I have just visited a supplier that sells standard motion units to machine builders. They want a ball screw linear module: one ready-made horizontal axis that positions work, or carries a second axis, in assembly machines. They expect to take 1,000 a year.

**Performance:** 300 mm stroke, 500 mm/s and 341 N continuous screw thrust. Payload is 30 kg, with its centre up to 100 mm from the middle of the carriage top in any direction. Position error is to stay within 0.1 mm over the stroke at 20 °C. If power fails at full speed with full payload, the carriage must stop without metal striking metal.

**Motor:** their stock 200 V, 200 W servo, giving 0.64 N m at 3,000 rpm (1.9 N m peak). It is 60 mm square and 86 mm long, with a 50 mm pilot, four M5 on a 70 mm circle and a 14 x 30 mm shaft. It has no brake.

**Machine bed:** two rows of five bolts, 70 mm apart at 100 mm pitch, M6 from below or M5 from above. One row also has two 5 mm dowels 300 mm apart. A locating shoulder 8 mm high stands 6 mm outside that row.

**Carriage top:** four M6 on 75 x 67 mm, and two 5 mm dowels 67 mm apart.

**Room and mass:** 750 mm long, 100 mm wide and 90 mm high with the motor but without its leads; at most 8.5 kg.

**Surroundings:** 10 to 40 °C, two shifts, with dust and small chips falling from above. Fitters want to grease it without removing covers, and some will add position sensors later.

**Cost:** works cost below €450 without the motor.

We are an ordinary maker of motion components. We turn, mill, grind and assemble in house, and buy in forgings, sheet work, plastics, castings, springs, extrusions, rubber, sintered parts, heat treatment and finishes.

# The design

## What the loads amount to

The payload weighs 300 N, but braking is the harder case. At 1.9 N m the motor can push about 1,020 N through the screw. If all of that acts on a payload whose centre is 100 mm above the carriage top, the guide sees a pitching moment well above the 30 N m of an off-centre weight. The guide and the carriage are sized for that and for the stop after a power cut.

## Lead and screw

Speed and thrust leave little choice of lead. At 3,000 rpm a 5 mm lead gives only 250 mm/s. A 20 mm lead halves the thrust to 171 N. A 10 mm lead gives 500 mm/s, and 0.64 x 2π / 0.010 x 0.85 = 342 N.

A 16 mm screw with a 13.3 mm core spans about 473 mm between bearings. Even taken as simply supported at both ends it whirls only near 7,000 rpm.

The cost aim decides between rolled and ground. A rolled C7 screw may err by 0.052 mm in 300 mm, about half the allowance, so a ground one isn't worth its price. It is bought with machined ends and a flanged nut free of axial play.

## Fitting guide and screw into 100 by 90 mm

Two bought size 15 rails beside the screw need blocks about 34 mm wide on each side of a nut 40 mm across its flats. That is 108 mm, which is too wide. Instead, the walls of the base carry the guide: two hardened 100Cr6 tracks, 5 x 10 mm, with a steel slider between them on two rows of 4 mm balls. The nut sits inside the slider, above the rows.

The motor could be folded back beside the body, but 82 + 60 mm is again too wide. In line, the unit is 658 mm long and fits.

The base length adds up as 320 mm of travel between bumpers, 90 of slider, 10 of nut flange, 32.5 and 27.5 of end bosses, and two bumpers standing 5 mm proud: 490 mm.

## A light base with steel tracks

The base section is about 1,400 mm². In steel it would weigh 5.4 kg and bring the unit to nearly 11 kg; in 6061-T6 it weighs 1.9 kg. At 1,000 a year an extrusion die pays, and only the foot, datum side, ends and track seats need milling.

Each track is pressed sideways into its seat, and lips of the base are rolled over its bevels. Both grooves are then ground in one holding from foot and datum side, so they are parallel whatever the seats did.

Aluminium outgrows steel by 57.4 mm x 11.5 µm/m K = 0.66 µm per kelvin across the seats. At 40 °C that is 13 µm, which takes 4.7 µm off each ball's fit at 45° contact. Balls 6 to 8 µm over size therefore keep some preload in grooves of exact size.

## The slider and its balls

Each row has 22 loaded balls at 4.08 mm pitch. The payload's centre is at its worst 71 mm above the carriage top and 71 mm to one side, so 108 mm above the screw. Peak braking then gives 1,020 N x (108 + 71) mm = 183 N m in pitch and yaw together, or about 375 N on an end ball. With 40 N from the weight and an estimated 69 N of preload that makes about 480 N, against 950 N allowed at rest.

The slider is an investment casting in 16MnCr5, case-hardened on the flanks and ground. An aluminium slider would need two more inserted tracks. Balls return through 4.3 mm bores and moulded acetal caps. A spring wire keeps each row in when the slider is out of the base.

## Holding the screw in line with the nut

At the motor end a matched pair of 7001 angular contact bearings takes thrust both ways. They are mounted face to face, which forgives small tilts. At the free end a 698 bearing floats in a blind pocket, so the screw can lengthen.

Both end plates are milled from 6061-T6, with bearing bore and dowel holes cut in one holding. The base's dowel holes are held to 0.05 mm from foot and datum side, so nothing is aligned by hand.

A turned C45 retainer clamps the bearing pair, and its rim centres the motor bracket. Retainer, bracket and motor pilot each have 0.02 mm of radial play before tolerances. The double-disc coupling accepts 0.15 mm of offset and carries 4 N m, twice the motor's peak.

## Stopping after a power cut

Payload, carriage, screw and rotor bring an estimated 6.2 J at 500 mm/s. A urethane ring round the screw at each end has a stiffness of about 580 N/mm and so absorbs 7.2 J in its 5 mm. It stops the carriage after 4.6 mm. The payload then pushes with 30 kg x (0.5 m/s)² / 0.0046 m = 1,630 N, which raises the end ball to about 710 N, still below 950 N. If the motor is still driving, the bosses act as metal stops.

## Keeping chips out

Bellows that fold to a fifth of their length need 80 mm at each end of the 320 mm travel, where the base reaches only about 40 mm beyond the slider, so it would grow by some 80 mm. A stainless strip 0.15 mm thick covers the slot instead, held down on magnets in the two extruded side covers.

Two acetal ramps lift the strip by 7.5 mm, clear of the slider, and sprung pressers in the ABS carriage cover lay it down again. Its 40 mm bends give 190,000 x 0.15 / 80 = 356 MPa, moderate for spring steel. Nitrile seals wipe the tracks.

## Leads, sensors and grease

The body contains no wiring. The motor's power and encoder leads end in keyed plugs beside the base. The side covers have slots for M2.5 square nuts, and the slider has two M3 holes for a flag.

One flush nipple on the side of the carriage feeds the nut and both ball circuits.

## Assembly and service

Tracks are fitted and ground first. The slider is completed on the bench with its balls, screw and nut, then run into the base off a dummy track. The bearing plate and fixed bearings follow, then the free-end bearing and plate, side covers, strip and carriage cover.

The bracket's M4 screws are tightened by a key passed through the M5 motor threads. Coupling and motor go on last, then a lid with two screws. A worn strip comes out after the payload, its clamps and the carriage cover. A worn track means a new base with its tracks.

## Check against the brief

- **Stroke:** met, with 10 mm spare before each bumper.
- **Speed:** met, 500 mm/s.
- **Thrust:** not shown. 342 N against 341 N rests on an assumed 85% efficiency; the screw's real figure and the bearings' drag must be had first. Guide and seal drag come off what reaches the payload.
- **Payload:** met for static ball load, about 710 N of 950 N at a bumper stop. Two-shift life is to be worked out from the supplier's duty cycle, then tested.
- **Position error:** to be tested; the screw may use 0.052 mm, and 14 K of warming (3.5 µm per kelvin) the rest. That rise must be worked out.
- **Power cut:** to be tested. The estimate is 4.6 of 5 mm, and urethane 15% softer would use up the rest. Its stiffness at 40 °C must be settled before release, with a stiffer ring if need be.
- **Size:** met, 658 x 87 x 78 mm, including the motor's lead outlets.
- **Mass:** met by estimate, 7.3 kg.
- **Motor, bed and carriage patterns:** met as drawn: four M5 on a 70 mm circle, bed rows 70 mm apart at 100 mm pitch, carriage M6 on 75 x 67 mm, dowels 300 and 67 mm apart.
- **Temperature:** preload at 40 °C is down to 6 - 4.7 = 1.3 µm, so the grooves' grinding tolerance must be set to suit; drag at 10 °C is to be tested.
- **Dust:** to be tested.
- **Greasing and sensors:** met.
- **Cost:** not costed; quotes are needed to compare with €450. The rolled screw, catalogue nut, extrusions and lack of hand alignment serve it.

Three weak spots remain. Preload depends on the base being bolted to a stiff bed, which the supplier has yet to confirm. Carriage parts pass the end bosses with only 0.8 mm to spare, and the tolerances have still to be added up. Without a brake, the axis can't be used upright.

design.py (build123d, millimetres) builds the pieces and their assembly, and ends with product, the parts list, where each made piece names the folder of its shop programs. Its other words: bodies: what moves as one, the first standing still; joins: how the copies of a body hold; joints: a tree, each at 0 in the pose drawn; stops: copies that meet at the end of a range; couples: gears, screws, belts and cables; cables: drawn only; order: each copy with the way it comes from, and how far; show: about six seconds of the product at work; bends: pressed aside as the other moves; carries: the load of its use; yearly: how many are made in a year; spec: the ratings, loads, sizes and flows of such a product; drives: what moves each axis; tools: tool points with their payload; unit: two parts of one bought reducer or screw; tolerances: datums, sizes and fits that matter, by piece. Part 1 of 2:

FILE: design.py
"""Ball screw linear module: 300 mm stroke, 16 x 10 screw, 200 W servo in line.

x runs from the free end of the base toward the motor; z = 0 is the mounting face.
"""
from math import cos, radians, sin, sqrt, tan

from build123d import *


# ---- Holes and standard parts
PITCH = {3: 0.5, 4: 0.7, 5: 0.8, 6: 1}
TAP_DRILL = {3: 2.5, 4: 3.3, 5: 4.2, 6: 5.1}
CLEARANCE = {3: 3.4, 4: 4.5, 5: 5.5}
COUNTERBORE = {4: (8, 4.5), 5: (9.5, 5.5)}  # across, deep
CAP_HEAD = {3: (5.5, 2.5), 4: (7, 3), 5: (8.5, 4)}  # ISO 4762: across, key
BUTTON_HEAD = {3: (5.7, 1.65, 2), 4: (7.6, 2.2, 2.5)}  # ISO 7380: across, high, key
SUNK_HEAD_D = 6.72  # ISO 10642 M3
DRILL_POINT = 140
TAP_RUNOUT = 3  # pitches drilled beyond a blind thread
REAM_STOCK, REAM_RUNOUT = 0.2, 1
LEAD_IN = 0.5
DRAFT, PIN_DRAFT = 1, 0.6

# ---- Base
BASE_L, WIDTH, BASE_H = 490, 82, 35
AXIS_Z, TOP_Z = 41, 65
CENTRE = [(0, AXIS_Z)]
FLOOR_T, CHANNEL_Y, CHANNEL_R = 7, 24.5, 2
DATUM_H, DATUM_STEP = 11, 0.5
SIDE_LINE_Z, FOOT_LINE_Z, LINE_DEPTH = 23, 5, 0.4
KERB_Y, KERB_Z = 25.8, 37  # backs the foot of the side cover
MOUNT_X0, MOUNT_PITCH, MOUNT_COUNT, MOUNT_Y = 70, 100, 5, 35
MOUNT_HOLES = [(MOUNT_X0 + i * MOUNT_PITCH, s * MOUNT_Y) for s in (-1, 1) for i in range(MOUNT_COUNT)]
MOUNT_BORE, MOUNT_THREAD = 5.2, 15  # M6 from below; an ISO 4762 M5 passes the side cover from above
LOCATOR_D, LOCATOR_DEPTH = 5, 8  # H7, for ISO 2338 dowels
BASE_LOCATORS = [(120, -MOUNT_Y), (420, -MOUNT_Y)]
END_SCREWS = [(s * 35.5, z) for s in (-1, 1) for z in (5.5, 30)]
PLATE_SCREWS = [(s * 34.5, z) for s in (-1, 1) for z in (6.5, 29)]
BASE_THREAD = 12
DOWELS = [(s * 35, 17.5) for s in (-1, 1)]
DOWEL_D, DOWEL_L, DOWEL_PRESS = 4, 10, 0.02
DOWEL_POSITION = 0.05  # to the foot and the near datum side: the dowels set both screw bearings in line with the nut

# ---- Guide
BALL_D, BALL_Y, BALL_Z = 4, 23, 16
ROW_BALLS, ROW_PITCH, TURN_PITCH = 22, 4.08, 62
ARCH_R, CONTACT_ANGLE = 0.54 * BALL_D, 45  # gothic arches: a ball bears 950 N at rest
MOUTH_D, MOUTH_L = 4.7, 2  # the ends of grooves and return bores flare wider than the turns
RACE_GAP = 0.7  # ball centre to the faces of track and slider
TRACK_L, TRACK_T, TRACK_H, TRACK_PRESS = 489, 5, 10, 0.04
TRACK_LEAD, TRACK_BEVEL = 0.7, 30  # the bevels at the back lead it in, those in front take the lips of the seat
SEAT_LIP, SEAT_BEAD = 0.7, 0.3  # each lip is extruded as a bead on the wall, and rolled down over the track
TRACK_Y = BALL_Y + RACE_GAP
TRACK_NOSE = CHANNEL_Y + SEAT_LIP - TRACK_Y
RELIEF_W, RELIEF_DEPTH = 1.5, 2.5  # root of the grooves, room for the wheel and the retainer wire
TURN_R, RETURN_D, TURN_D = 4, 4.3, 4.4
TURN_Y, RETURN_Y = BALL_Y - TURN_R, BALL_Y - 2 * TURN_R
GUIDE_R, GUIDE_L, GUIDE_PRESS = 2.8, 6.6, 0.08
CAP_T, CAP_Y, CAP_H, CAP_LUG_Y, CAP_LUG_Z = 9, 23, 9.4, 12, 9
SCOOP_R, SCOOP_START, SCOOP_PLAY = 1.8, 3, 0.2
CAP_SCREWS, CAP_THREAD = [(s * 8, 12.3) for s in (-1, 1)], 6
CAP_PEGS, PEG_D, PEG_L, PEG_PLAY = [(s * 8, 18.8) for s in (-1, 1)], 2, 2, 0.15
CAP_POCKETS = [(0, 17.3, 23, 3.6, 6.5), (0, 12.2, 9.4, 3.4, 6.5), *((s * 12.7, 15.9, 3.4, 6, 2.8) for s in (-1, 1))]  # y, z, wide, high, deep
CAP_CHANNEL_W, CAP_CHANNEL_DEPTH = 1.4, 0.8
WIRE_D, WIRE_Y, WIRE_R, WIRE_LEG = 0.8, 25.5, 1.6, 7
WIRE_SLOT_W, WIRE_BEND_DEPTH, WIRE_PLAY = 1, 1.2, 0.5
SEAL_T, SEAL_Z0, SEAL_PLATE_T, SEAL_WRAP, SEAL_BITE = 1.5, 7.5, 1, 60, 0.2
SEAL_LIP_R = BALL_D / 2 + SEAL_BITE
CAP_COLLAR_D, CAP_COLLAR_L, SEAL_NOTCH_W = 5.4, 1.2, 5.8  # the collars stop the plate with the seal squeezed 20%

# ---- Slider
CARRIAGE_X = 253
SLIDER_L, SLIDER_Z0, FLANK_Z1, NECK_Y, NECK_R = 90, 8, 22, 19, 1
FLANK_Y = BALL_Y - RACE_GAP
WING_Z, RIB_Z, PAD_Z = 66, 74, 78
RIB_Y0, RIB_Y1 = 27, 39
DECK_L, DECK_Z, DECK_R, RAMP_SEAT_Z, ROOT_R = 44, 72, 5.5, 64, 0.5
PAD_L, PAD_PITCH, PAD_HOLE_Y, PAD_CHAMFER = 15, 37.5, 33.5, 0.5
PAD_THREADS = [(e * PAD_PITCH, s * PAD_HOLE_Y) for e in (-1, 1) for s in (-1, 1)]
PAD_LOCATORS = [(0, s * PAD_HOLE_Y) for s in (-1, 1)]
FLAG_HOLES, FLAG_THREAD = [(e * 5, 71) for e in (-1, 1)], 5
GREASE_X, GREASE_Z, NIPPLE_THREAD, PLUG_L, PLUG_THREAD = -6.5, 69, 6, 4, 5.5
SCREW_WAY_D = 17  # close round the screw, so that it holds the grease back

# ---- Carriage cover, strip guides
COVER_L, COVER_Z1, COVER_END_Z = 135, 77, 73.5
COVER_FLAT_L, COVER_END_W, COVER_CORNER_R, COVER_CREASE_R, COVER_EDGE_R = 101, 61, 3, 6, 0.8
SKIRT_T, ROOF_T, PAD_PLAY = 1.5, 1.5, 0.3
NOTCH_L, NOTCH_Z = 22, 74.5
STRIP_GATE_W, STRIP_GATE_Z = 54, 67.1
COVER_SCREWS = [(e * 20, s * 32) for e in (-1, 1) for s in (-1, 1)]
COVER_BOSS_D = 9
STRIP_W, STRIP_T = 52, 0.15
HUMP_H, HUMP_R, HUMP_ANGLE = 7.5, 40, 15
PRESSER_X, PRESSER_L, PRESSER_W, PRESSER_H, PRESSER_R = 62.5, 48, 6, 5.5, 5
PRESSER_PLAY, PRESSER_EAR_T, PRESSER_DROP = 0.2, 1.2, 0.8  # off the strip, a presser drops onto the heads of its posts
POST_Y, POST_D, POST_HEAD_D, POST_HEAD_T = 27, 2, 3.6, 0.7
POSTS = [(e * PRESSER_X, s * POST_Y) for e in (-1, 1) for s in (-1, 1)]
PRESSER_ROOF_Z, PRESSER_RIB_T, PRESSER_RIB_Z = 72.2, 1.2, 67.3
SPRING_Y, SPRING_D, SPRING_WIRE, SPRING_SEAT = 20, 3.2, 0.3, 1.5
SPRING_POCKET_D, SPRING_PEG_D, SPRING_PEG_TIP, SPRING_PEG_L = 3.5, 2.5, 2, 2.5
SPRING_Z = TOP_Z + STRIP_T + SPRING_SEAT
SPRING_FITTED, SPRING_FREE = PRESSER_ROOF_Z - SPRING_Z, 8
HUMP_SLOPE = (HUMP_H - (2 * HUMP_R + STRIP_T) * (1 - cos(radians(HUMP_ANGLE)))) / sin(radians(HUMP_ANGLE))
CREST_X = PRESSER_X - (2 * HUMP_R + STRIP_T) * sin(radians(HUMP_ANGLE)) - HUMP_SLOPE * cos(radians(HUMP_ANGLE))
RAMP_X0, RAMP_X1, RAMP_W, RAMP_WALL, RAMP_WELL_D, RAMP_BOSS_D = 22.5, 44, 37, 2, 6.4, 10
RAMP_SCREWS, RAMP_THREAD = [(35, s * 7) for s in (-1, 1)], 5.5
CLAMP_XS, CLAMP_W, CLAMP_T, CLAMP_R, CLAMP_SCREW_Y = (5, 480), 12, 1.2, 2, 15
CLAMP_THREAD, STRIP_TAKE_UP = 8.5, 3
STRIP_ENDS = (CLAMP_XS[0] - CLAMP_W / 2 - CARRIAGE_X, CLAMP_XS[1] + CLAMP_W / 2 - CARRIAGE_X)

# ---- Side covers
UPPER_W, WALL_Y0, WALL_Y1, HEAD_Z, TOP_CHAMFER = 60, 26, 28, 55.5, 1
SLOT_Z, SLOT_MOUTH, SLOT_H, SLOT_Y0, SLOT_Y1 = 59.5, 2.9, 5.4, 26.4, 28.7  # for the DIN 562 M2.5 square nuts of sensors
HEAD_Y0, LIP_Y, LIP_Z = 25, 20, 62.4
MAGNET_Y, MAGNET_W, MAGNET_T, MAGNET_PLAY = 23.7, 4, 1, 0.1
SIDE_SCREW_X, SIDE_SCREW_Z = 5, 42
SIDE_PLAY, SIDE_HOLE_D, SIDE_THREAD = 0.4, 3.6, 7.5
SIDE_L = BASE_L - 2 * SIDE_PLAY

# ---- End plate and bearing plate
PLATE_W, PLATE_Z0 = WIDTH - 2 * DATUM_STEP, 0.5  # both stay clear of the machine's bed and shoulder, which only the base meets
END_T, SHOULDER_Z = 10, 36
NUT_GATE_L = 7
PLATE_T, PLATE_H, CORNER_CHAMFER = 12, 73, 2
END_BOSS_L, PLATE_BOSS_L = 32.5, 27.5  # their faces are the metal stops, for the slider and for the nut's flange
BOSS_W, BOSS_Z0, BOSS_LUG_H, BOSS_R, BOSS_CORNER_R = 39, 21.5, 9, 4.5, 1.5  # the return caps pass under it
# A ring of 95 Shore A urethane round the screw: 580 N/mm, and 7.2 J up to the metal stop; 30 kg and the spindle bring 6.2 J at 500 mm/s
BUMPER_D, BUMPER_BORE, BUMPER_L, BUMPER_SQUEEZE = 29, 20, 18, 5
BUMPER_SEAT, BUMPER_HOLE_D, BUMPER_WELL_D = 4, 28.5, 34  # the well gives it room to bulge
BUMPER_WELL = BUMPER_L - BUMPER_SEAT - BUMPER_SQUEEZE
BUMPER_RING_D, BUMPER_RING_W, BUMPER_RING_DEPTH = 30, 1.5, 3  # the bumper swells into this ring in its seat
HEAD_POCKET_DEPTH = 6  # for the heads of the flange screws
PLATE_X1 = BASE_L + PLATE_T

# ---- Ball screw and its bearings
SCREW_D, LEAD, SCREW_GROOVE_R, SCREW_PITCH_D = 16, 10, 1.65, 16.6
NUT_D, NUT_L = 28, 57  # DIN 69051 form B
NUT_BORE_DEPTH, CHAMBER_D, CHAMBER_L = 55, 29, 8  # the grease chamber behind the nut
NUT_PORT_ANGLE, NUT_PORT_THREAD, NUT_PORT_D = 22.5, 6, 2  # the M6 oil hole in the rim of the flange
NUT_FLANGE_D, NUT_FLATS, NUT_FLANGE_T, NUT_PCD, NUT_THREAD = 48, 40, 10, 38, 12
SUPPORT_BORE, SUPPORT_D, SUPPORT_W, SUPPORT_RING_D = 8, 19, 6, 11.5  # 698, which passes through the bumper
SUPPORT_X, SUPPORT_POCKET = 8, 15.5
SUPPORT_MOUTH_X = END_BOSS_L - BUMPER_WELL - BUMPER_SEAT
SCREW_X0, COLLAR_D, THREAD_X0 = 5.5, 11, 24
CLIP_GROOVE_D, CLIP_D, CLIP_T = 5, 11, 0.7  # DIN 6799
THRUST_BORE, THRUST_D, THRUST_W, THRUST_RING_D = 12, 28, 8, 17.1  # 7001
THRUST_X, THRUST_SHOULDER_D = 484, 22
RETAINER_X = THRUST_X + 2 * THRUST_W
RETAINER_D, RETAINER_T, RETAINER_PCD, RETAINER_THREAD = 46, 4.2, 37, 8
RETAINER_NOSE, RETAINER_BORE = 3, 23  # the flange stands clear of the plate, and the bore of the locknut
SPIGOT_PLAY = 0.04
SPACER_D, SPACER_BORE, SPACER_L, SPACER_CHAMFER = 17, 12.05, 7, 0.3
LOCKNUT_X = RETAINER_X + SPACER_L
LOCKNUT_AF, LOCKNUT_D, LOCKNUT_L, LOCK_SCREW_L = 19, 22, 8, 4  # M12 x 1
SEAT_D, SEAT_X0, SCREW_X1 = 10, 515.5, 530
COUPLING_X, COUPLING_D, COUPLING_L, HUB_L = 516, 29, 33, 11
DISC_GAP, DISC_T, DISC_BORE, DISC_BOLT_D = 1.5, 0.6, 15, 5
HUB_SCREW_Y, HUB_SCREW_SEAT = 10.5, 4
HUB_XS = (HUB_L / 2, COUPLING_L - HUB_L / 2)

# ---- Motor bracket, lid and motor
BRACKET_L, BRACKET_W, BRACKET_H, BRACKET_Z0 = 60, 62, 63, 10
WINDOW_X0, WINDOW_L, WINDOW_Z, BELLY_Z = 13, 33, 51, 23
WINDOW_X = WINDOW_X0 + WINDOW_L / 2
TROUGH_W, TROUGH_Z, TROUGH_R, BRACKET_BORE, RECESS_DEPTH = 42, 25, 6.5, 31, 10
BRACKET_THREAD, LID_THREAD = 8.2, 8.5
LID_H = BRACKET_Z0 + BRACKET_H - WINDOW_Z
LID_T, LID_PLAY, LID_DRAFT, LID_R = 2, 0.2, 0.6, 3
LID_SCREW_Y, LID_SEAT_Z, LID_WELL_W = 26, 60, 7.5
MOTOR_X = PLATE_X1 + BRACKET_L
MOTOR_W, MOTOR_PCD, PILOT_D, PILOT_L, PILOT_DEPTH = 60, 70, 50, 3, 4  # 60 mm servo flange
MOTOR_FLANGE_T, MOTOR_SEAM_X, MOTOR_BODY_L, ENCODER_L = 7, 67, 71, 15
MOTOR_DIMPLE_X, MOTOR_DIMPLE_D = 11, 7
FLUTE_AT, FLUTE_R, FLUTE_CHAMFER = 20.2, 4.5, 2.2
SHAFT_D, SHAFT_L, ROTOR_L = 14, 30, 60
POWER_OUTLET, POWER_HOOD = (46, 24, 14, 23), (55, 13, 16, 27)  # from the flange, long, out, high
ENCODER_OUTLET = (73, 8, 13, 21)
ENCODER_WELLS, ENCODER_WELL_D, ENCODER_WELL_DEPTH = [(-27, -19), (27, 19)], 14, 11
PLUG_X, POWER_PLUG_Y, ENCODER_PLUG_Y = 470, 50, 66
POWER_PLUG, ENCODER_PLUG = (24, 10, 2), (24, 14, 3)  # long, square, pins a side

# ---- Travel
STROKE = 300
TRAVEL_MIN = END_BOSS_L + BUMPER_SQUEEZE + SLIDER_L / 2 - CARRIAGE_X
TRAVEL_MAX = BASE_L - PLATE_BOSS_L - BUMPER_SQUEEZE - NUT_FLANGE_T - SLIDER_L / 2 - CARRIAGE_X
OVERTRAVEL = (TRAVEL_MAX - TRAVEL_MIN - STROKE) / 2

UP = (Align.CENTER, Align.CENTER, Align.MIN)
DOWN = (Align.CENTER, Align.CENTER, Align.MAX)


# ---- Planes, patterns and hole forms
def across(x):
    """The section plane at x; its sketch axes are y and z."""
    return Plane.YZ.offset(x)


def on_x(x, way, points):
    """Places (y, z) on a face at x that looks along way * x."""
    return [Location((x, y, z), (0, 90 * way, 0)) for y, z in points]


def on_y(y, way, points):
    """Places (x, z) on a face at y that looks along way * y."""
    return [Location((x, y, z), (-90 * way, 0, 0)) for x, z in points]


def on_z(z, way, points):
    """Places (x, y) on a face at z that looks along way * z."""
    return [Location((x, y, z), (90 - 90 * way, 0, 0)) for x, y in points]


def bolt_square(pcd, z=AXIS_Z):
    """Four places (y, z) at 45 degrees on a bolt circle about the screw."""
    half = pcd / 2 / sqrt(2)
    return [(a * half, z + b * half) for a, b in ((-1, 1), (1, 1), (1, -1), (-1, -1))]


def mirrored(half):
    """A whole outline from its right half."""
    return [*half, *((-u, v) for u, v in reversed(half))]


def turned(outline):
    """A solid of revolution about z from its (radius, z) corners."""
    with BuildPart() as part:
        with BuildSketch(Plane.XZ):
            with BuildLine():
                Polyline(*outline, close=True)
            make_face()
        revolve(axis=Axis.Z)
    return part.part


def point_length(d):
    return d / 2 / tan(radians(DRILL_POINT / 2))


def drilled(d, depth):
    return turned([(0, 0), (d / 2, 0), (d / 2, -depth), (0, -depth - point_length(d))])


def stepped(d, depth, core, core_depth):
    return turned([(0, 0), (d / 2, 0), (d / 2, -depth), (core / 2, -depth), (core / 2, -core_depth),
                   (0, -core_depth - point_length(core))])


def tapped(d, depth):
    return stepped(d, depth, TAP_DRILL[d], depth + TAP_RUNOUT * PITCH[d])


def reamed(d, depth):
    return stepped(d, depth, d - REAM_STOCK, depth + REAM_RUNOUT)


def bored(d, depth):
    """A flat-bottomed seat with a lead-in."""
    return turned([(0, 0), (d / 2 + LEAD_IN, 0), (d / 2, -LEAD_IN), (d / 2, -depth), (0, -depth)])


def cored(d, depth):
    """A moulded hole, d at its far end and widening with its pin's draft."""
    return turned([(0, 0), (d / 2 + depth * tan(radians(PIN_DRAFT)), 0), (d / 2, -depth), (0, -depth)])


def cut(form, places):
    """Sinks a hole form into the piece being built, at each place."""
    with Locations(*places):
        add(form, mode=Mode.SUBTRACT)


# ---- The body
def base_outline(rolled, seat_stock=0):
    """Corners (y, z) of the base extrusion; seat_stock is what the track seats have on them as extruded."""
    foot, side = WIDTH / 2, WIDTH / 2 - DATUM_STEP
    half, lip = TRACK_H / 2, SEAT_LIP * tan(radians(TRACK_BEVEL))
    mouth = ([(CHANNEL_Y, half - lip), (CHANNEL_Y + SEAT_LIP, half)] if rolled else
             [(CHANNEL_Y, half + lip * SEAT_LIP / SEAT_BEAD), (CHANNEL_Y - SEAT_BEAD, half + SEAT_BEAD), (CHANNEL_Y + seat_stock, half - seat_stock)])
    seat = [*mouth, (TRACK_Y + TRACK_T - seat_stock, half - seat_stock)]

    def line(y, z):
        return [(y, z - LINE_DEPTH), (y - LINE_DEPTH, z), (y, z + LINE_DEPTH)]

    return mirrored([
        (foot - LEAD_IN, 0), (foot, LEAD_IN), *line(foot, FOOT_LINE_Z), (foot, DATUM_H), (side, DATUM_H + DATUM_STEP),
        *line(side, SIDE_LINE_Z), (side, BASE_H - LEAD_IN), (side - LEAD_IN, BASE_H),
        (KERB_Y, BASE_H), (KERB_Y, KERB_Z), (CHANNEL_Y, KERB_Z),
        *((y, BALL_Z + h) for y, h in seat), *((y, BALL_Z - h) for y, h in reversed(seat)),
        (CHANNEL_Y, FLOOR_T + CHANNEL_R), (CHANNEL_Y - CHANNEL_R, FLOOR_T)])


def make_base(rolled=True):
    with BuildPart() as part:
        with BuildSketch(across(0)):
            Polygon(*base_outline(rolled), align=None)
        extrude(amount=BASE_L)
        cut(stepped(6, MOUNT_THREAD, MOUNT_BORE, BASE_H), on_z(0, -1, MOUNT_HOLES))
        cut(reamed(LOCATOR_D, LOCATOR_DEPTH), on_z(0, -1, BASE_LOCATORS))
        cut(tapped(4, BASE_THREAD), on_x(0, -1, END_SCREWS))
        cut(tapped(5, BASE_THREAD), on_x(BASE_L, 1, PLATE_SCREWS))
        cut(drilled(DOWEL_D - DOWEL_PRESS, DOWEL_L / 2 + REAM_RUNOUT), on_x(BASE_L, 1, DOWELS) + on_x(0, -1, DOWELS))
    return part.part


def arch_centre(side, up):
    """The centre (y, z) of one flank, from the ball's: the flank lies toward side * y and up * z, and touches the ball."""
    beyond = ARCH_R - BALL_D / 2
    return -side * beyond * cos(radians(CONTACT_ANGLE)), -up * beyond * sin(radians(CONTACT_ANGLE))


def groove_sketch():
    """The two gothic arches round a loaded ball, with their roots."""
    first, *others = [arch_centre(side, up) for side in (-1, 1) for up in (-1, 1)]
    with BuildSketch() as sketch:
        with Locations(first):
            Circle(ARCH_R)
        for centre in others:
            with Locations(centre):
                Circle(ARCH_R, mode=Mode.INTERSECT)
        Rectangle(2 * (RACE_GAP + RELIEF_DEPTH), RELIEF_W)
    return sketch.sketch


def groove_mouth():
    """The flare at a groove's end, over which a ball takes up its load."""
    return turned([(0, 0), (MOUTH_D / 2, 0), (BALL_D - MOUTH_D / 2, -2 * MOUTH_L), (0, -2 * MOUTH_L)])


def make_track():
    """The ball row lies on the x axis, the back toward +y."""
    # Drawn finished, though both grooves are form-ground in one holding after the tracks are in the base
    back, half, slope = RACE_GAP + TRACK_T, (TRACK_H + TRACK_PRESS) / 2, tan(radians(TRACK_BEVEL))
    upper = [(back, half - TRACK_LEAD * slope), (back - TRACK_LEAD, half), (RACE_GAP + TRACK_NOSE, half), (RACE_GAP, half - TRACK_NOSE * slope)]
    with BuildPart() as part:
        with BuildSketch(across(0)):
            Polygon(*upper, *((y, -z) for y, z in reversed(upper)), align=None)
            add(groove_sketch(), mode=Mode.SUBTRACT)
        extrude(amount=TRACK_L / 2, both=True)
        for e in (-1, 1):
            cut(groove_mouth(), on_x(e * TRACK_L / 2, e, [(0, 0)]))
    return part.part


def side_cover_outline():
    """Corners (y, z) of the side cover extrusion: wall, sensor slot, magnet groove and lip."""
    out, groove = UPPER_W / 2, MAGNET_W / 2 + MAGNET_PLAY
    slot = [(out, SLOT_MOUTH / 2), (SLOT_Y1, SLOT_MOUTH / 2), (SLOT_Y1, SLOT_H / 2), (SLOT_Y0, SLOT_H / 2)]
    return [
        (WALL_Y0, BASE_H), (WALL_Y1, BASE_H), (WALL_Y1, HEAD_Z - 1), (out, HEAD_Z),
        *((y, SLOT_Z - h) for y, h in slot), *((y, SLOT_Z + h) for y, h in reversed(slot)),
        (out, TOP_Z - TOP_CHAMFER), (out - TOP_CHAMFER, TOP_Z),
        (MAGNET_Y + groove, TOP_Z), (MAGNET_Y + groove, TOP_Z - MAGNET_T),
        (MAGNET_Y - groove, TOP_Z - MAGNET_T), (MAGNET_Y - groove, TOP_Z),
        (LIP_Y, TOP_Z), (LIP_Y, LIP_Z), (HEAD_Y0, LIP_Z), (HEAD_Y0, HEAD_Z), (WALL_Y0, HEAD_Z - 1)]


def make_side_cover():
    with BuildPart() as part:
        with BuildSketch(across(0)):
            Polygon(*side_cover_outline(), align=None)
        extrude(amount=SIDE_L / 2, both=True)
        with Locations(*on_y(WALL_Y1, 1, [(e * (BASE_L / 2 - SIDE_SCREW_X), SIDE_SCREW_Z) for e in (-1, 1)])):
            Hole(SIDE_HOLE_D / 2)
    return part.part


def boss_sketch(x):
    """The boss of each plate, which reaches in between the side covers and carries their screws and the strip."""
    with BuildSketch(across(x)) as sketch:
        with Locations((0, (BOSS_Z0 + TOP_Z) / 2)):
            Rectangle(BOSS_W, TOP_Z - BOSS_Z0)
        with Locations((0, SIDE_SCREW_Z)):
            Rectangle(2 * WALL_Y0, BOSS_LUG_H)
        fillet([v for v in sketch.vertices() if abs(v.X) < WALL_Y0 - 1 and abs(v.Y - SIDE_SCREW_Z) < BOSS_LUG_H], BOSS_R)
        fillet([v for v in sketch.vertices() if abs(v.X) > WALL_Y0 - 1 or v.Y < BOSS_Z0 + 1], BOSS_CORNER_R)
    return sketch.sketch


def boss_holes(face_x, way, side_x, clamp_x):
    """The bumper's well and seat, and the threads for the side covers and the strip clamp."""
    seat_x = face_x - way * BUMPER_WELL
    cut(bored(BUMPER_WELL_D, BUMPER_WELL), on_x(face_x, way, CENTRE))
    cut(bored(BUMPER_HOLE_D, BUMPER_SEAT), on_x(seat_x, way, CENTRE))
    with Locations(*on_x(seat_x - way * BUMPER_RING_DEPTH, way, CENTRE)):
        Cylinder(BUMPER_RING_D / 2, BUMPER_RING_W, align=UP, mode=Mode.SUBTRACT)
    for s in (-1, 1):
        cut(tapped(3, SIDE_THREAD), on_y(s * WALL_Y0, s, [(side_x, SIDE_SCREW_Z)]))
        cut(tapped(4, CLAMP_THREAD), on_z(TOP_Z, 1, [(clamp_x, s * CLAMP_SCREW_Y)]))


def make_end_plate():
    """x = 0 is the face that lies on the base, on two dowels."""
    with BuildPart() as part:
        with BuildSketch(across(0)) as section:
            Polygon(*mirrored([(PLATE_W / 2, PLATE_Z0), (PLATE_W / 2, SHOULDER_Z), (UPPER_W / 2, SHOULDER_Z), (UPPER_W / 2, TOP_Z)]), align=None)
            chamfer([v for v in section.vertices() if abs(v.X) > UPPER_W / 2 + 1 or v.Y > SHOULDER_Z + 1], TOP_CHAMFER)
        extrude(amount=-END_T)
        extrude(boss_sketch(0), END_BOSS_L)
        cut(bored(SUPPORT_D, SUPPORT_POCKET), on_x(SUPPORT_MOUTH_X, 1, CENTRE))  # H7, for the 698 bearing
        cut(reamed(DOWEL_D, DOWEL_L / 2 + REAM_RUNOUT), on_x(0, 1, DOWELS))
        with Locations(*on_x(-END_T, -1, END_SCREWS)):
            CounterBoreHole(CLEARANCE[4] / 2, COUNTERBORE[4][0] / 2, COUNTERBORE[4][1])
        boss_holes(END_BOSS_L, 1, SIDE_SCREW_X, CLAMP_XS[0])
        for s in (-1, 1):  # gates through which nuts enter the sensor slots
            with BuildSketch(Plane.XZ.offset(s * SLOT_Y0)):
                with Locations((0, SLOT_Z)):
                    SlotOverall(2 * NUT_GATE_L, SLOT_H)
            extrude(amount=s * (UPPER_W / 2 - SLOT_Y0), mode=Mode.SUBTRACT)
    return part.part


def make_bearing_plate():
    """x = 0 is the face that lies on the base."""
    with BuildPart() as part:
        with BuildSketch(across(0)) as section:
            with Locations((0, PLATE_Z0)):
                Rectangle(PLATE_W, PLATE_H - PLATE_Z0, align=(Align.CENTER, Align.MIN))
            chamfer(section.vertices().group_by(Axis.Y)[-1], CORNER_CHAMFER)
            chamfer(section.vertices().group_by(Axis.Y)[0], TOP_CHAMFER)
        extrude(amount=PLATE_T)
        extrude(boss_sketch(0), -PLATE_BOSS_L)
        cut(bored(THRUST_D, PLATE_X1 - THRUST_X), on_x(PLATE_T, 1, CENTRE))  # H7, for the 7001 pair
        with Locations(*on_x(PLATE_T, 1, CENTRE)):
            Hole(THRUST_SHOULDER_D / 2)
        with Locations(*on_x(PLATE_T, 1, PLATE_SCREWS)):
            CounterBoreHole(CLEARANCE[5] / 2, COUNTERBORE[5][0] / 2, COUNTERBORE[5][1])
        cut(tapped(4, RETAINER_THREAD), on_x(PLATE_T, 1, bolt_square(RETAINER_PCD)))
        cut(tapped(4, BRACKET_THREAD), on_x(PLATE_T, 1, bolt_square(MOTOR_PCD)))
        cut(drilled(DOWEL_D, PLATE_T), on_x(PLATE_T, 1, DOWELS))
        boss_holes(-PLATE_BOSS_L, -1, -SIDE_SCREW_X, CLAMP_XS[1] - BASE_L)
        with Locations(*on_x(-PLATE_BOSS_L, -1, bolt_square(NUT_PCD))):
            Hole(COUNTERBORE[5][0] / 2, HEAD_POCKET_DEPTH)
    return part.part


def make_bumper():
    with BuildPart() as part:
        Cylinder(BUMPER_D / 2, BUMPER_L, align=UP)
        Hole(BUMPER_BORE / 2)
    return part.part


def make_bearing_retainer():
    """z = 0 is the nose that clamps the outer rings; the rim centres the motor bracket."""
    with BuildPart() as part:
        Cylinder((THRUST_D - SPIGOT_PLAY) / 2, RETAINER_NOSE, align=UP)
        with Locations((0, 0, RETAINER_NOSE)):
            Cylinder((RETAINER_D - SPIGOT_PLAY) / 2, RETAINER_T, align=UP)
        rims = part.edges().filter_by(GeomType.CIRCLE).group_by(Axis.Z)
        chamfer(rims[0] + rims[-1], LEAD_IN)
        Hole(RETAINER_BORE / 2)
        with Locations(*bolt_square(RETAINER_PCD, 0)):
            Hole(CLEARANCE[4] / 2)
    return part.part


def make_bearing_spacer():
    with BuildPart() as part:
        Cylinder(SPACER_D / 2, SPACER_L, align=UP)
        Hole(SPACER_BORE / 2)
        chamfer(part.edges().filter_by(GeomType.CIRCLE), SPACER_CHAMFER)
    return part.part


def make_motor_bracket():
    """x = 0 is the face that lies on the bearing plate."""
    with BuildPart() as part:
        with BuildSketch(across(0)) as section:
            with Locations((0, BRACKET_Z0 + BRACKET_H / 2)):
                Rectangle(BRACKET_W, BRACKET_H)
            chamfer(section.vertices(), CORNER_CHAMFER)
        extrude(amount=BRACKET_L)
        with Locations((WINDOW_X, 0, WINDOW_Z)):
            Box(WINDOW_L, BRACKET_W, BRACKET_H, align=UP, mode=Mode.SUBTRACT)
        with Locations((WINDOW_X, 0, BELLY_Z)):
            Box(WINDOW_L, BRACKET_W, BRACKET_H, align=DOWN, mode=Mode.SUBTRACT)
        with BuildSketch(Plane.XY.offset(TROUGH_Z)):
            with Locations((WINDOW_X, 0)):
                RectangleRounded(WINDOW_L, TROUGH_W, TROUGH_R)
        extrude(amount=WINDOW_Z - TROUGH_Z, mode=Mode.SUBTRACT)
        with Locations(*on_x(0, -1, CENTRE)):
            Hole(BRACKET_BORE / 2)
        cut(bored(RETAINER_D, RECESS_DEPTH), on_x(0, -1, CENTRE))
        cut(bored(PILOT_D, PILOT_DEPTH), on_x(BRACKET_L, 1, CENTRE))  # H7, for the 60 mm servo flange
        with Locations(*on_x(0, -1, bolt_square(MOTOR_PCD))):
            Hole(CLEARANCE[4] / 2, WINDOW_X)
        with Locations(*on_x(BRACKET_L, 1, bolt_square(MOTOR_PCD))):  # M5; a key reaches the bracket's screws through them
            Hole(5 / 2, BRACKET_L - WINDOW_X)
        cut(tapped(3, LID_THREAD), on_z(WINDOW_Z, 1, [(WINDOW_X, s * LID_SCREW_Y) for s in (-1, 1)]))
    return part.part


def lid_wells(z, width):
    """The two screw wells of the lid, open to the sides."""
    with BuildSketch(Plane.XY.offset(z)) as sketch:
        with Locations(*[(0, s * (LID_SCREW_Y + LID_WELL_W)) for s in (-1, 1)]):
            SlotCenterToCenter(2 * LID_WELL_W, width, rotation=90)
    return sketch.sketch


def lid_skin():
    with BuildPart() as part:
        with BuildSketch():
            Rectangle(WINDOW_L - 2 * LID_PLAY, BRACKET_W)
        extrude(amount=LID_H, taper=LID_DRAFT)
        fillet(part.edges().filter_by(Axis.X).group_by(Axis.Z)[-1], LID_R)
        extrude(lid_wells(LID_H, LID_WELL_W), LID_SEAT_Z - WINDOW_Z - LID_H, taper=DRAFT, mode=Mode.SUBTRACT)
    return part.part


def make_coupling_lid():
    """z = 0 lies on the side walls of the bracket."""
    inside_h, seat = LID_H - LID_T, LID_SEAT_Z - WINDOW_Z
    with BuildPart() as room:
        with BuildSketch():
            Rectangle(2 * WINDOW_L, BRACKET_W - 2 * LID_T)
        extrude(amount=inside_h, taper=LID_DRAFT)
        fillet(room.edges().filter_by(Axis.X).group_by(Axis.Z)[-1], LID_R - LID_T)
        extrude(lid_wells(inside_h, LID_WELL_W + 2 * LID_T), seat - LID_T - inside_h, taper=DRAFT, mode=Mode.SUBTRACT)
        extrude(lid_wells(seat, CLEARANCE[3] + 1.5 * LID_T), -seat, taper=DRAFT, mode=Mode.SUBTRACT)
    with BuildPart() as part:
        add(lid_skin())
        add(room.part, mode=Mode.SUBTRACT)
        cut(cored(CLEARANCE[3], seat), on_z(0, -1, [(0, s * LID_SCREW_Y) for s in (-1, 1)]))
    return part.part


# ---- The dust strip
def strip_line(lift, x0, x1):
    """The strip's course (x, z) over the carriage, lift above its underside, from x0 to x1."""
    with BuildLine() as half:
        crest = Line((0, TOP_Z + HUMP_H + lift), (CREST_X, TOP_Z + HUMP_H + lift))
        brow = JernArc(crest @ 1, crest % 1, HUMP_R + lift, -HUMP_ANGLE)
        slope = Line(brow @ 1, brow @ 1 + (brow % 1) * HUMP_SLOPE)
        JernArc(slope @ 1, slope % 1, HUMP_R + STRIP_T - lift, HUMP_ANGLE)
        mirror(about=Plane.YZ)
        Line((x0, TOP_Z + lift), (-PRESSER_X, TOP_Z + lift))
        Line((PRESSER_X, TOP_Z + lift), (x1, TOP_Z + lift))
    return half.line


def strip_holes(z, x0, x1):
    """Holes at the free end; slots at the motor end, where the slack is taken up."""
    with BuildSketch(Plane.XY.offset(z)) as sketch:
        with Locations((x0, -CLAMP_SCREW_Y), (x0, CLAMP_SCREW_Y)):
            Circle(CLEARANCE[4] / 2)
        with Locations((x1, -CLAMP_SCREW_Y), (x1, CLAMP_SCREW_Y)):
            SlotCenterToCenter(STRIP_TAKE_UP, CLEARANCE[4])
    return sketch.sketch


def make_dust_strip():
    """x = 0 is the middle of the hump, which runs along the strip with the carriage."""
    with BuildPart() as part:
        with BuildSketch(Plane.XZ):
            with BuildLine():
                add(strip_line(0, *STRIP_ENDS))
                add(strip_line(STRIP_T, *STRIP_ENDS))
                for x in STRIP_ENDS:
                    Line((x, TOP_Z), (x, TOP_Z + STRIP_T))
            make_face()
        extrude(amount=STRIP_W / 2, both=True)
        extrude(strip_holes(TOP_Z, *(x - CARRIAGE_X for x in CLAMP_XS)), STRIP_T, mode=Mode.SUBTRACT)
    return part.part


def make_strip_clamp():
    with BuildPart() as part:
        with BuildSketch():
            RectangleRounded(CLAMP_W, STRIP_W, CLAMP_R)
            with Locations((0, -CLAMP_SCREW_Y), (0, CLAMP_SCREW_Y)):
                Circle(CLEARANCE[4] / 2, mode=Mode.SUBTRACT)
        extrude(amount=CLAMP_T)
    return part.part


# ---- The carriage; x = 0 is its middle
def make_slider():
    end = SLIDER_L / 2
    with BuildPart() as part:
        with BuildSketch(across(0)) as section:
            Polygon(*mirrored([(FLANK_Y, SLIDER_Z0), (FLANK_Y, FLANK_Z1), (NECK_Y, FLANK_Z1), (NECK_Y, WING_Z),
                               (RIB_Y1, WING_Z), (RIB_Y1, PAD_Z), (RIB_Y0, PAD_Z), (RIB_Y0, DECK_Z)]), align=None)
            fillet([v for v in section.vertices() if abs(v.X) < NECK_Y + 1], NECK_R)
            fillet(section.vertices().filter_by_position(Axis.Y, DECK_Z - 1, DECK_Z + 1), ROOT_R)
            with Locations((-BALL_Y, BALL_Z), (BALL_Y, BALL_Z)):
                add(groove_sketch(), mode=Mode.SUBTRACT)
            with Locations((-RETURN_Y, BALL_Z), (RETURN_Y, BALL_Z)):
                Circle(RETURN_D / 2, mode=Mode.SUBTRACT)
        extrude(amount=end, both=True)
        with BuildPart(mode=Mode.SUBTRACT) as ramp_seats:
            with BuildSketch(Plane.XY.offset(RAMP_SEAT_Z)):
                with Locations(((DECK_L + end) / 2, 0), (-(DECK_L + end) / 2, 0)):
                    RectangleRounded(end, 2 * RIB_Y0, DECK_R)
            extrude(amount=PAD_Z - RAMP_SEAT_Z)
            fillet(ramp_seats.edges().group_by(Axis.Z)[0], ROOT_R)
        with BuildPart(mode=Mode.SUBTRACT) as gaps:  # leaves three pads on each rib
            with Locations((-PAD_PITCH / 2, 0, RIB_Z), (PAD_PITCH / 2, 0, RIB_Z)):
                Box(PAD_PITCH - PAD_L, WIDTH, PAD_Z - RIB_Z, align=UP)
            fillet(gaps.edges().filter_by(Axis.Y).group_by(Axis.Z)[0], ROOT_R)
        chamfer(part.edges().group_by(Axis.Z)[-1], PAD_CHAMFER)
        cut(drilled(6, PAD_Z - WING_Z), on_z(PAD_Z, 1, PAD_THREADS))
        cut(reamed(LOCATOR_D, LOCATOR_DEPTH), on_z(PAD_Z, 1, PAD_LOCATORS))
        cut(drilled(3, RIB_Z - WING_Z), on_z(RIB_Z, 1, COVER_SCREWS))
        cut(tapped(3, FLAG_THREAD), on_y(-RIB_Y1, -1, FLAG_HOLES))
        with Locations(*on_x(end, 1, CENTRE)):
            Hole(SCREW_WAY_D / 2)
        cut(bored(NUT_D, NUT_BORE_DEPTH), on_x(end, 1, CENTRE))  # H6, the pilot of the DIN 69051 nut
        with Locations(*on_x(end - NUT_BORE_DEPTH, 1, CENTRE)):
            Cylinder(CHAMBER_D / 2, CHAMBER_L, align=UP, mode=Mode.SUBTRACT)
        cut(tapped(5, NUT_THREAD), on_x(end, 1, bolt_square(NUT_PCD)))
        for e in (-1, 1):
            cut(tapped(3, RAMP_THREAD), on_z(RAMP_SEAT_Z, 1, [(e * x, y) for x, y in RAMP_SCREWS]))
            cut(tapped(3, CAP_THREAD), on_x(e * end, e, CAP_SCREWS))
            cut(drilled(PEG_D, PEG_L + 1), on_x(e * end, e, CAP_PEGS))
            cut(groove_mouth(), on_x(e * end, e, [(s * BALL_Y, BALL_Z) for s in (-1, 1)]))
            with Locations(*on_x(e * end, e, [(s * RETURN_Y, BALL_Z) for s in (-1, 1)])):
                CounterSinkHole(RETURN_D / 2, MOUTH_D / 2, MOUTH_L, 90)
        # Grease way: in from the nipple, down the riser into the chamber, where it packs the screw's thread
        # at the open end of the nut, and on to the return cap at the free end
        riser = GREASE_Z - SLIDER_Z0 - point_length(TAP_DRILL[6])
        cut(stepped(4, NIPPLE_THREAD, TAP_DRILL[4], RIB_Y1), on_y(RIB_Y1, 1, [(GREASE_X, GREASE_Z)]))
        cut(stepped(6, PLUG_THREAD, TAP_DRILL[6], riser), on_z(SLIDER_Z0, -1, [(GREASE_X, 0)]))
        cut(drilled(TAP_DRILL[4], end + GREASE_X), on_x(-end, -1, [(0, BALL_Z)]))
    return part.part


def cap_ways():
    """What is hollow in the return cap toward the slider: ball turns, seats of the guides and the grease channel."""
    with BuildPart() as turn:
        Cylinder(TURN_R, TURN_D)
        Torus(TURN_R, TURN_D / 2)
        Cylinder(GUIDE_R - GUIDE_PRESS / 2, GUIDE_L - GUIDE_PRESS)
    with BuildPart() as part:
        with Locations((0, -TURN_Y, BALL_Z), (0, TURN_Y, BALL_Z)):
            add(turn.part)
        with Locations((0, 0, BALL_Z)):
            Box(2 * CAP_CHANNEL_DEPTH, 2 * RETURN_Y, CAP_CHANNEL_W)
        with BuildSketch(across(0)):  # blunts the scoops
            with Locations((-BALL_Y - TURN_D / 4, BALL_Z), (BALL_Y + TURN_D / 4, BALL_Z)):
                Rectangle(TURN_D, TURN_D + SCOOP_PLAY)
        extrude(amount=SCOOP_START, taper=DRAFT)
    return part.part


def make_return_cap():
    """x = 0 lies on the end of the slider."""
    low, high = BALL_Z - CAP_H / 2, BALL_Z + CAP_H / 2
    with BuildPart() as part:
        with BuildSketch(across(0)):
            Polygon(*mirrored([(CAP_LUG_Y, CAP_LUG_Z), (CAP_LUG_Y, low), (CAP_Y, low), (CAP_Y, high)]), align=None)
        extrude(amount=CAP_T, taper=DRAFT)
        with BuildSketch(across(0)):  # scoops that lift the balls out of the tracks
            with Locations((-BALL_Y, BALL_Z), (BALL_Y, BALL_Z)):
                Circle(SCOOP_R)
        extrude(amount=CAP_T, taper=DRAFT)
        add(cap_ways(), mode=Mode.SUBTRACT)
        for y, z, wide, tall, deep in CAP_POCKETS:
            with BuildSketch(across(CAP_T)):
                with Locations((y, z)):
                    RectangleRounded(wide, tall, 1)
            extrude(amount=-deep, taper=DRAFT, mode=Mode.SUBTRACT)
        with Locations((CAP_T, -WIRE_Y, BALL_Z), (CAP_T, WIRE_Y, BALL_Z)):  # the retainer's legs lie flush, pinched by the seal
            Box(2 * WIRE_D, 2 * (WIRE_LEG + WIRE_PLAY), WIRE_SLOT_W, mode=Mode.SUBTRACT)
            Box(2 * WIRE_BEND_DEPTH, 2 * (WIRE_R + WIRE_PLAY), WIRE_SLOT_W, mode=Mode.SUBTRACT)
        with Locations(*on_x(CAP_T, 1, CAP_SCREWS)):
            Cylinder(CAP_COLLAR_D / 2, CAP_COLLAR_L, align=UP)
        cut(cored(CLEARANCE[3], CAP_T + CAP_COLLAR_L), on_x(0, -1, CAP_SCREWS))
        with Locations(*on_x(0, -1, CAP_PEGS)):
            Cone((PEG_D - PEG_PLAY) / 2, PEG_D / 2 - PEG_PLAY, PEG_L, align=UP)
    return part.part


def make_ball_guide():
    """The inner wall of a ball turn: half a spool, pressed into the cap by its ends, its flat on the slider."""
    with BuildPart() as part:
        Cylinder(GUIDE_R, GUIDE_L)
        Torus(TURN_R, TURN_D / 2, mode=Mode.SUBTRACT)
        split(bisect_by=Plane.YZ)
    return part.part


WIRE_X = SLIDER_L / 2 + CAP_T - WIRE_D / 2


def make_ball_retainer():
    """Runs along the loaded balls; its legs lie in the return caps, under the end seals."""
    with BuildPart() as part:
        with BuildLine() as path:
            FilletPolyline((-WIRE_X, -WIRE_LEG), (-WIRE_X, 0), (WIRE_X, 0), (WIRE_X, -WIRE_LEG), radius=WIRE_R)
        with BuildSketch(Plane((-WIRE_X, -WIRE_LEG, 0), z_dir=(0, 1, 0))):
            Circle(WIRE_D / 2)
        sweep(path=path.line)
    return part.part


def seal_outline():
    """Corners (y, z) of the end seal; its notches straddle the collars, and the outermost corners are rounded into lips."""
    wrap = radians(SEAL_WRAP)
    root = (SEAL_LIP_R - RACE_GAP * cos(wrap)) / sin(wrap)
    (y, z), half = CAP_SCREWS[1], SEAL_NOTCH_W / 2
    return mirrored([(y - half, SEAL_Z0), (y - half, z + half), (y + half, z + half), (y + half, SEAL_Z0),
                     (TRACK_Y - CHANNEL_R, SEAL_Z0), (TRACK_Y, SEAL_Z0 + CHANNEL_R), (TRACK_Y, BALL_Z - root),
                     (BALL_Y + SEAL_LIP_R / cos(wrap), BALL_Z), (TRACK_Y, BALL_Z + root), (TRACK_Y, BALL_Z + CAP_H / 2)])


def make_end_seal():
    with BuildPart() as part:
        with BuildSketch() as blank:
            Polygon(*seal_outline(), align=None)
            fillet([v for v in blank.vertices() if abs(v.X) > WIRE_Y], SEAL_LIP_R)
        extrude(amount=SEAL_T)
    return part.part


def make_seal_plate():
    with BuildPart() as part:
        with BuildSketch():
            with Locations((0, SEAL_Z0)):
                RectangleRounded(2 * CAP_Y, BALL_Z + CAP_H / 2 - SEAL_Z0, CHANNEL_R, align=(Align.CENTER, Align.MIN))
            with Locations(*CAP_SCREWS):
                Circle(CLEARANCE[3] / 2, mode=Mode.SUBTRACT)
        extrude(amount=SEAL_PLATE_T)
    return part.part


def under_strip(lift):
    """All that lies under the strip's course, raised by lift."""
    with BuildPart() as part:
        with BuildSketch(Plane.XZ):
            with BuildLine():
                add(strip_line(lift, -COVER_L, COVER_L))
                Polyline((-COVER_L, TOP_Z + lift), (-COVER_L, AXIS_Z), (COVER_L, AXIS_Z), (COVER_L, TOP_Z + lift))
            make_face()
        extrude(amount=STRIP_W / 2, both=True)
    return part.part


def ramp_body(inset, well_d):
    """The ramp's outside, or the room in it, round the two screw wells."""
    with BuildPart() as part:
        with BuildSketch(Plane.XY.offset(RAMP_SEAT_Z)):
            with Locations(((RAMP_X0 + RAMP_X1) / 2, 0)):
                Rectangle(RAMP_X1 - RAMP_X0 - 2 * inset, RAMP_W - 2 * inset)
        extrude(amount=RIB_Z - RAMP_SEAT_Z, taper=DRAFT)
        add(under_strip(-inset), mode=Mode.INTERSECT)
        with BuildSketch(Plane.XY.offset(RIB_Z)):
            with Locations(*RAMP_SCREWS):
                Circle(well_d / 2)
        extrude(amount=RAMP_SEAT_Z + RAMP_WALL - inset - RIB_Z, taper=DRAFT, mode=Mode.SUBTRACT)
    return part.part


def make_strip_ramp():
    with BuildPart() as part:
        add(ramp_body(0, RAMP_WELL_D))
        add(ramp_body(RAMP_WALL, RAMP_BOSS_D), mode=Mode.SUBTRACT)
        with Locations(*on_z(RAMP_SEAT_Z, 1, RAMP_SCREWS)):
            Hole(CLEARANCE[3] / 2)
    return part.part


def make_strip_presser():
    """z = 0 is the nose that rides on the strip; the ears slide on two posts of the carriage cover."""
    with BuildPart() as part:
        with BuildSketch(Plane.XY.offset(PRESSER_H)):
            Rectangle(PRESSER_W, PRESSER_L)
        extrude(amount=-PRESSER_H - 1, taper=DRAFT)
        with Locations((0, 0, PRESSER_R)):
            Cylinder(PRESSER_R, 2 * PRESSER_L, rotation=(90, 0, 0), mode=Mode.INTERSECT)
        with BuildSketch(Plane.XY.offset(PRESSER_H)):
            SlotCenterToCenter(2 * POST_Y, PRESSER_W, rotation=90)
        extrude(amount=-PRESSER_EAR_T, taper=DRAFT)
        with Locations((0, -POST_Y, PRESSER_H), (0, POST_Y, PRESSER_H)):
            Hole(POST_D / 2 + PRESSER_PLAY)
        with Locations((0, -SPRING_Y, SPRING_SEAT), (0, SPRING_Y, SPRING_SEAT)):
            Cylinder(SPRING_POCKET_D / 2, PRESSER_H, align=UP, mode=Mode.SUBTRACT)
        with BuildSketch(Plane.XY.offset(PRESSER_H)):
            RectangleRounded(PRESSER_W / 2, 2 * (SPRING_Y - SPRING_POCKET_D), 1)
        extrude(amount=SPRING_SEAT - PRESSER_H, taper=DRAFT, mode=Mode.SUBTRACT)
    return part.part


def make_presser_spring():
    with BuildPart() as part:
        Cylinder(SPRING_D / 2, SPRING_FITTED, align=UP)
        Hole(SPRING_D / 2 - SPRING_WIRE)
    return part.part


def cover_body(side, top):
    """The carriage cover's outside, or with walls of side and top the room in it: cut corners, ends that slope."""
    end, flat = COVER_L / 2, COVER_FLAT_L / 2
    with BuildPart() as part:
        with BuildSketch(Plane.XY.offset(WING_Z)) as plan:
            Polygon(*mirrored([(flat, -WIDTH / 2), (end, -COVER_END_W / 2), (end, COVER_END_W / 2), (flat, WIDTH / 2)]), align=None)
            fillet(plan.vertices(), COVER_CORNER_R)
            if side:
                offset(amount=-side)
        extrude(amount=PAD_Z - WING_Z, taper=DRAFT)
        with BuildSketch(Plane.XZ) as roof_line:
            Polygon(*mirrored([(end + 1, TOP_Z), (end + 1, COVER_END_Z - top), (flat + 2, COVER_Z1 - top)]), align=None)
            fillet(roof_line.vertices().group_by(Axis.Y)[-1], COVER_CREASE_R)
        extrude(amount=WIDTH, both=True, mode=Mode.INTERSECT)
        roof = [f for f in part.faces() if f.normal_at().Z > 0.5]
        fillet([e for f in roof for e in f.edges() if sum(e in g.edges() for g in roof) == 1], COVER_EDGE_R)
    return part.part


def presser_post(staked):
    """Hangs from the roof of a presser's pocket: moulded with a tapered tip, which is staked hot into a head under the ear."""
    r, head, neck_z = POST_D / 2, POST_HEAD_D / 2, TOP_Z + STRIP_T + PRESSER_H - PRESSER_EAR_T - PRESSER_DROP
    tip_z = neck_z - POST_HEAD_T * (head / r) ** 2 - LEAD_IN / 2
    end = ([(r, neck_z), (head, neck_z), (head, neck_z - POST_HEAD_T), (0, neck_z - POST_HEAD_T)] if staked
           else [(r, tip_z + 2 * LEAD_IN), (r - LEAD_IN / 2, tip_z), (0, tip_z)])
    return turned([(0, PRESSER_ROOF_Z), (r, PRESSER_ROOF_Z), *end])

def make_carriage_cover(staked=True):
    pressers = [(-PRESSER_X, 0), (PRESSER_X, 0)]
    pocket_w = PRESSER_W + 2 * PRESSER_PLAY
    with BuildPart() as room:
        add(cover_body(SKIRT_T, ROOF_T))
        with BuildSketch(Plane.XY.offset(COVER_Z1)):  # ribs that guide the pressers
            with Locations(*pressers):
                Rectangle(pocket_w + 2 * PRESSER_RIB_T, PRESSER_L)
        extrude(amount=PRESSER_RIB_Z - COVER_Z1, taper=DRAFT / 2, mode=Mode.SUBTRACT)
        with BuildSketch(Plane.XZ):  # their pockets, with a lead-in
            lean = (PRESSER_ROOF_Z - PRESSER_RIB_Z) * tan(radians(DRAFT / 2))
            with Locations(*pressers):
                Polygon(*mirrored([(pocket_w / 2 + LEAD_IN / 2, PRESSER_RIB_Z), (pocket_w / 2, PRESSER_RIB_Z + LEAD_IN),
                                   (pocket_w / 2 - lean, PRESSER_ROOF_Z)]), align=None)
        extrude(amount=POST_Y, both=True)
        with Locations(*on_z(PRESSER_ROOF_Z, 1, POSTS)):  # feet of the posts
            Cylinder(POST_HEAD_D / 2, COVER_Z1 - PRESSER_ROOF_Z, align=UP, mode=Mode.SUBTRACT)
        with Locations(*[(x, s * SPRING_Y, PRESSER_ROOF_Z) for x, _ in pressers for s in (-1, 1)]):
            Cone(SPRING_PEG_TIP / 2, SPRING_PEG_D / 2, SPRING_PEG_L, align=DOWN, mode=Mode.SUBTRACT)
        with Locations(*on_z(RIB_Z, 1, COVER_SCREWS)):
            Cylinder(COVER_BOSS_D / 2, COVER_Z1 - RIB_Z, align=UP, mode=Mode.SUBTRACT)
    with BuildPart() as part:
        add(cover_body(0, 0))
        add(room.part, mode=Mode.SUBTRACT)
        with Locations((0, 0, RIB_Z)), GridLocations(PAD_PITCH, RIB_Y0 + RIB_Y1, 3, 2):  # windows for the pads
            Box(PAD_L + 2 * PAD_PLAY, RIB_Y1 - RIB_Y0 + 2 * PAD_PLAY, PAD_Z - RIB_Z, align=UP, mode=Mode.SUBTRACT)
        with BuildSketch(Plane.XY.offset(WING_Z)):  # notches for a sensor flag and for the grease nipple
            with Locations((0, -WIDTH / 2), (0, WIDTH / 2)):
                Rectangle(NOTCH_L, 4 * SKIRT_T)
        extrude(amount=NOTCH_Z - WING_Z, taper=DRAFT, mode=Mode.SUBTRACT)
        with BuildSketch(Plane.XY.offset(WING_Z)):  # gates for the strip, high enough to pass over its clamps
            with Locations((-COVER_L / 2, 0), (COVER_L / 2, 0)):
                Rectangle(4 * SKIRT_T, STRIP_GATE_W)
        extrude(amount=STRIP_GATE_Z - WING_Z, taper=DRAFT, mode=Mode.SUBTRACT)
        post = presser_post(staked)
        with Locations(*POSTS):
            add(post)
        with Locations(*on_z(COVER_Z1, 1, COVER_SCREWS)):
            CounterSinkHole(CLEARANCE[3] / 2, SUNK_HEAD_D / 2, counter_sink_angle=90)
    return part.part


# ---- Bought units
def make_magnet_strip():
    with BuildPart() as part:
        Box(SIDE_L, MAGNET_W, MAGNET_T, align=DOWN)
    return part.part


def make_ball_screw():
    """Along z, with z = 0 at the free end of the base."""
    clip = SUPPORT_X - CLIP_T - 0.05
    steps = [(SUPPORT_BORE, SCREW_X0, clip), (CLIP_GROOVE_D, clip, SUPPORT_X), (SUPPORT_BORE, SUPPORT_X, SUPPORT_X + SUPPORT_W),
             (COLLAR_D, SUPPORT_X + SUPPORT_W, THREAD_X0), (THRUST_BORE, THRUST_X, SEAT_X0), (SEAT_D, SEAT_X0, SCREW_X1)]
    with BuildPart() as groove:
        with BuildLine():
            Helix(LEAD, LEAD, SCREW_PITCH_D / 2)
        with BuildSketch(Plane.XZ):
            with Locations((SCREW_PITCH_D / 2, 0)):
                Circle(SCREW_GROOVE_R)
        sweep(is_frenet=True)
    with BuildPart() as part:
        with Locations((0, 0, THREAD_X0)):
            Cylinder(SCREW_D / 2, THRUST_X - THREAD_X0, rotation=(0, 0, 90), align=UP)
        for z in range(THREAD_X0 - LEAD // 2, THRUST_X, LEAD):
            cut(groove.part, [(0, 0, z)])
        for d, z0, z1 in steps:
            with Locations((0, 0, z0)):
                Cylinder(d / 2, z1 - z0, align=UP)
        rims = part.edges().filter_by(GeomType.CIRCLE).group_by(Axis.Z)
        chamfer(rims[0] + rims[-1], LEAD_IN)
    return part.part


def nut_port(depth):
    """A place in the oil hole of the nut's flange, depth under the rim."""
    return Location((NUT_FLANGE_T / 2, 0, 0), (NUT_PORT_ANGLE - 90, 0, 0)) * Pos(0, 0, NUT_FLANGE_D / 2 - depth)


def make_ball_nut():
    """Along x; x = 0 is the face of the flange that lies on the slider."""
    with BuildPart() as part:
        with BuildSketch(across(0)):
            Circle(NUT_FLANGE_D / 2)
            Rectangle(NUT_FLANGE_D, NUT_FLATS, mode=Mode.INTERSECT)
            with Locations(*bolt_square(NUT_PCD, 0), (-NUT_PCD / 2, 0), (NUT_PCD / 2, 0)):
                Circle(CLEARANCE[5] / 2, mode=Mode.SUBTRACT)
        extrude(amount=NUT_FLANGE_T)
        with BuildSketch(across(0)):
            Circle((NUT_D - SPIGOT_PLAY) / 2)
        extrude(amount=NUT_FLANGE_T - NUT_L)
        chamfer(part.edges().group_by(Axis.X)[0], LEAD_IN)
        cut(stepped(6, NUT_PORT_THREAD, NUT_PORT_D, NUT_FLANGE_D / 2), [nut_port(0)])
        with Locations(across(0)):
            Hole(SCREW_D / 2 + 0.1)
    return part.part


def ring(bore, outside, width):
    with BuildPart() as part:
        Cylinder(outside / 2, width, align=UP)
        Hole(bore / 2)
    return part.part


def outer_ring(inner_ring_d, outside, width):
    """A bearing's outer ring, with its balls and shields."""
    with BuildPart() as part:
        Cylinder(outside / 2, width, align=UP)
        chamfer(part.edges().filter_by(GeomType.CIRCLE), 0.3)
        Hole(inner_ring_d / 2 + 0.25)
    return part.part


def make_circlip():
    with BuildPart() as part:
        with BuildSketch():
            Circle(CLIP_D / 2)
            Circle(CLIP_GROOVE_D / 2, mode=Mode.SUBTRACT)
            Rectangle(CLIP_D, 0.85 * CLIP_GROOVE_D, align=(Align.MIN, Align.CENTER), mode=Mode.SUBTRACT)
        extrude(amount=CLIP_T)
    return part.part


def make_locknut():
    with BuildPart() as part:
        Cylinder(LOCKNUT_D / 2, LOCKNUT_L, align=UP)
        chamfer(part.edges().filter_by(GeomType.CIRCLE), LEAD_IN)
        Box(LOCKNUT_AF, LOCKNUT_AF, LOCKNUT_L, rotation=(0, 0, 45), align=UP, mode=Mode.INTERSECT)
        Hole(THRUST_BORE / 2)
        cut(drilled(3, LOCKNUT_D / 2), on_x(-LOCKNUT_D / 2, -1, [(0, LOCKNUT_L / 2)]))
    return part.part


def make_coupling():
    """Along x: two slit clamping hubs and a middle ring, bolted in turn to two packs of steel discs."""
    with BuildPart() as part:
        with BuildSketch(across(COUPLING_L / 2)):
            Circle(COUPLING_D / 2)
            Circle(DISC_BORE / 2, mode=Mode.SUBTRACT)
        extrude(amount=COUPLING_L / 2 - HUB_L - DISC_GAP, both=True)
        for x, bore, way in zip(HUB_XS, (SEAT_D, SHAFT_D), (1, -1)):
            pack_x = x + way * (HUB_L + DISC_GAP) / 2
            with BuildSketch(across(x)):
                Circle(COUPLING_D / 2)
                Circle(bore / 2, mode=Mode.SUBTRACT)
                Rectangle(COUPLING_D, 1, align=(Align.MIN, Align.CENTER), mode=Mode.SUBTRACT)
            extrude(amount=HUB_L / 2, both=True)
            with BuildSketch(across(pack_x)):
                Circle(COUPLING_D / 2 - LEAD_IN)
                Circle(DISC_BORE / 2, mode=Mode.SUBTRACT)
            extrude(amount=DISC_T / 2, both=True)
            for turn, toward in ((45, -way), (135, way)):  # two bolts to the hub, two to the middle ring
                with BuildSketch(across(pack_x)):
                    with PolarLocations(HUB_SCREW_Y, 2, turn):
                        Circle(DISC_BOLT_D / 2)
                extrude(amount=toward * DISC_GAP / 2)
            with Locations((x, HUB_SCREW_Y, COUPLING_D / 2)):
                CounterBoreHole(CLEARANCE[3] / 2, 3, COUPLING_D / 2 - HUB_SCREW_SEAT, COUPLING_D / 2)
                Hole(3 / 2)
    return part.part


def motor_sketch(x):
    """The motor's section: a square whose corners are fluted for the flange screws."""
    half = MOTOR_W / 2
    with BuildSketch(across(x)) as sketch:
        Rectangle(MOTOR_W, MOTOR_W)
        with GridLocations(2 * FLUTE_AT + half, 2 * FLUTE_AT + half, 2, 2):
            RectangleRounded(half, half, FLUTE_R, mode=Mode.SUBTRACT)
        chamfer([v for v in sketch.vertices() if max(abs(v.X), abs(v.Y)) > half - 0.1], FLUTE_CHAMFER)
    return sketch.sketch
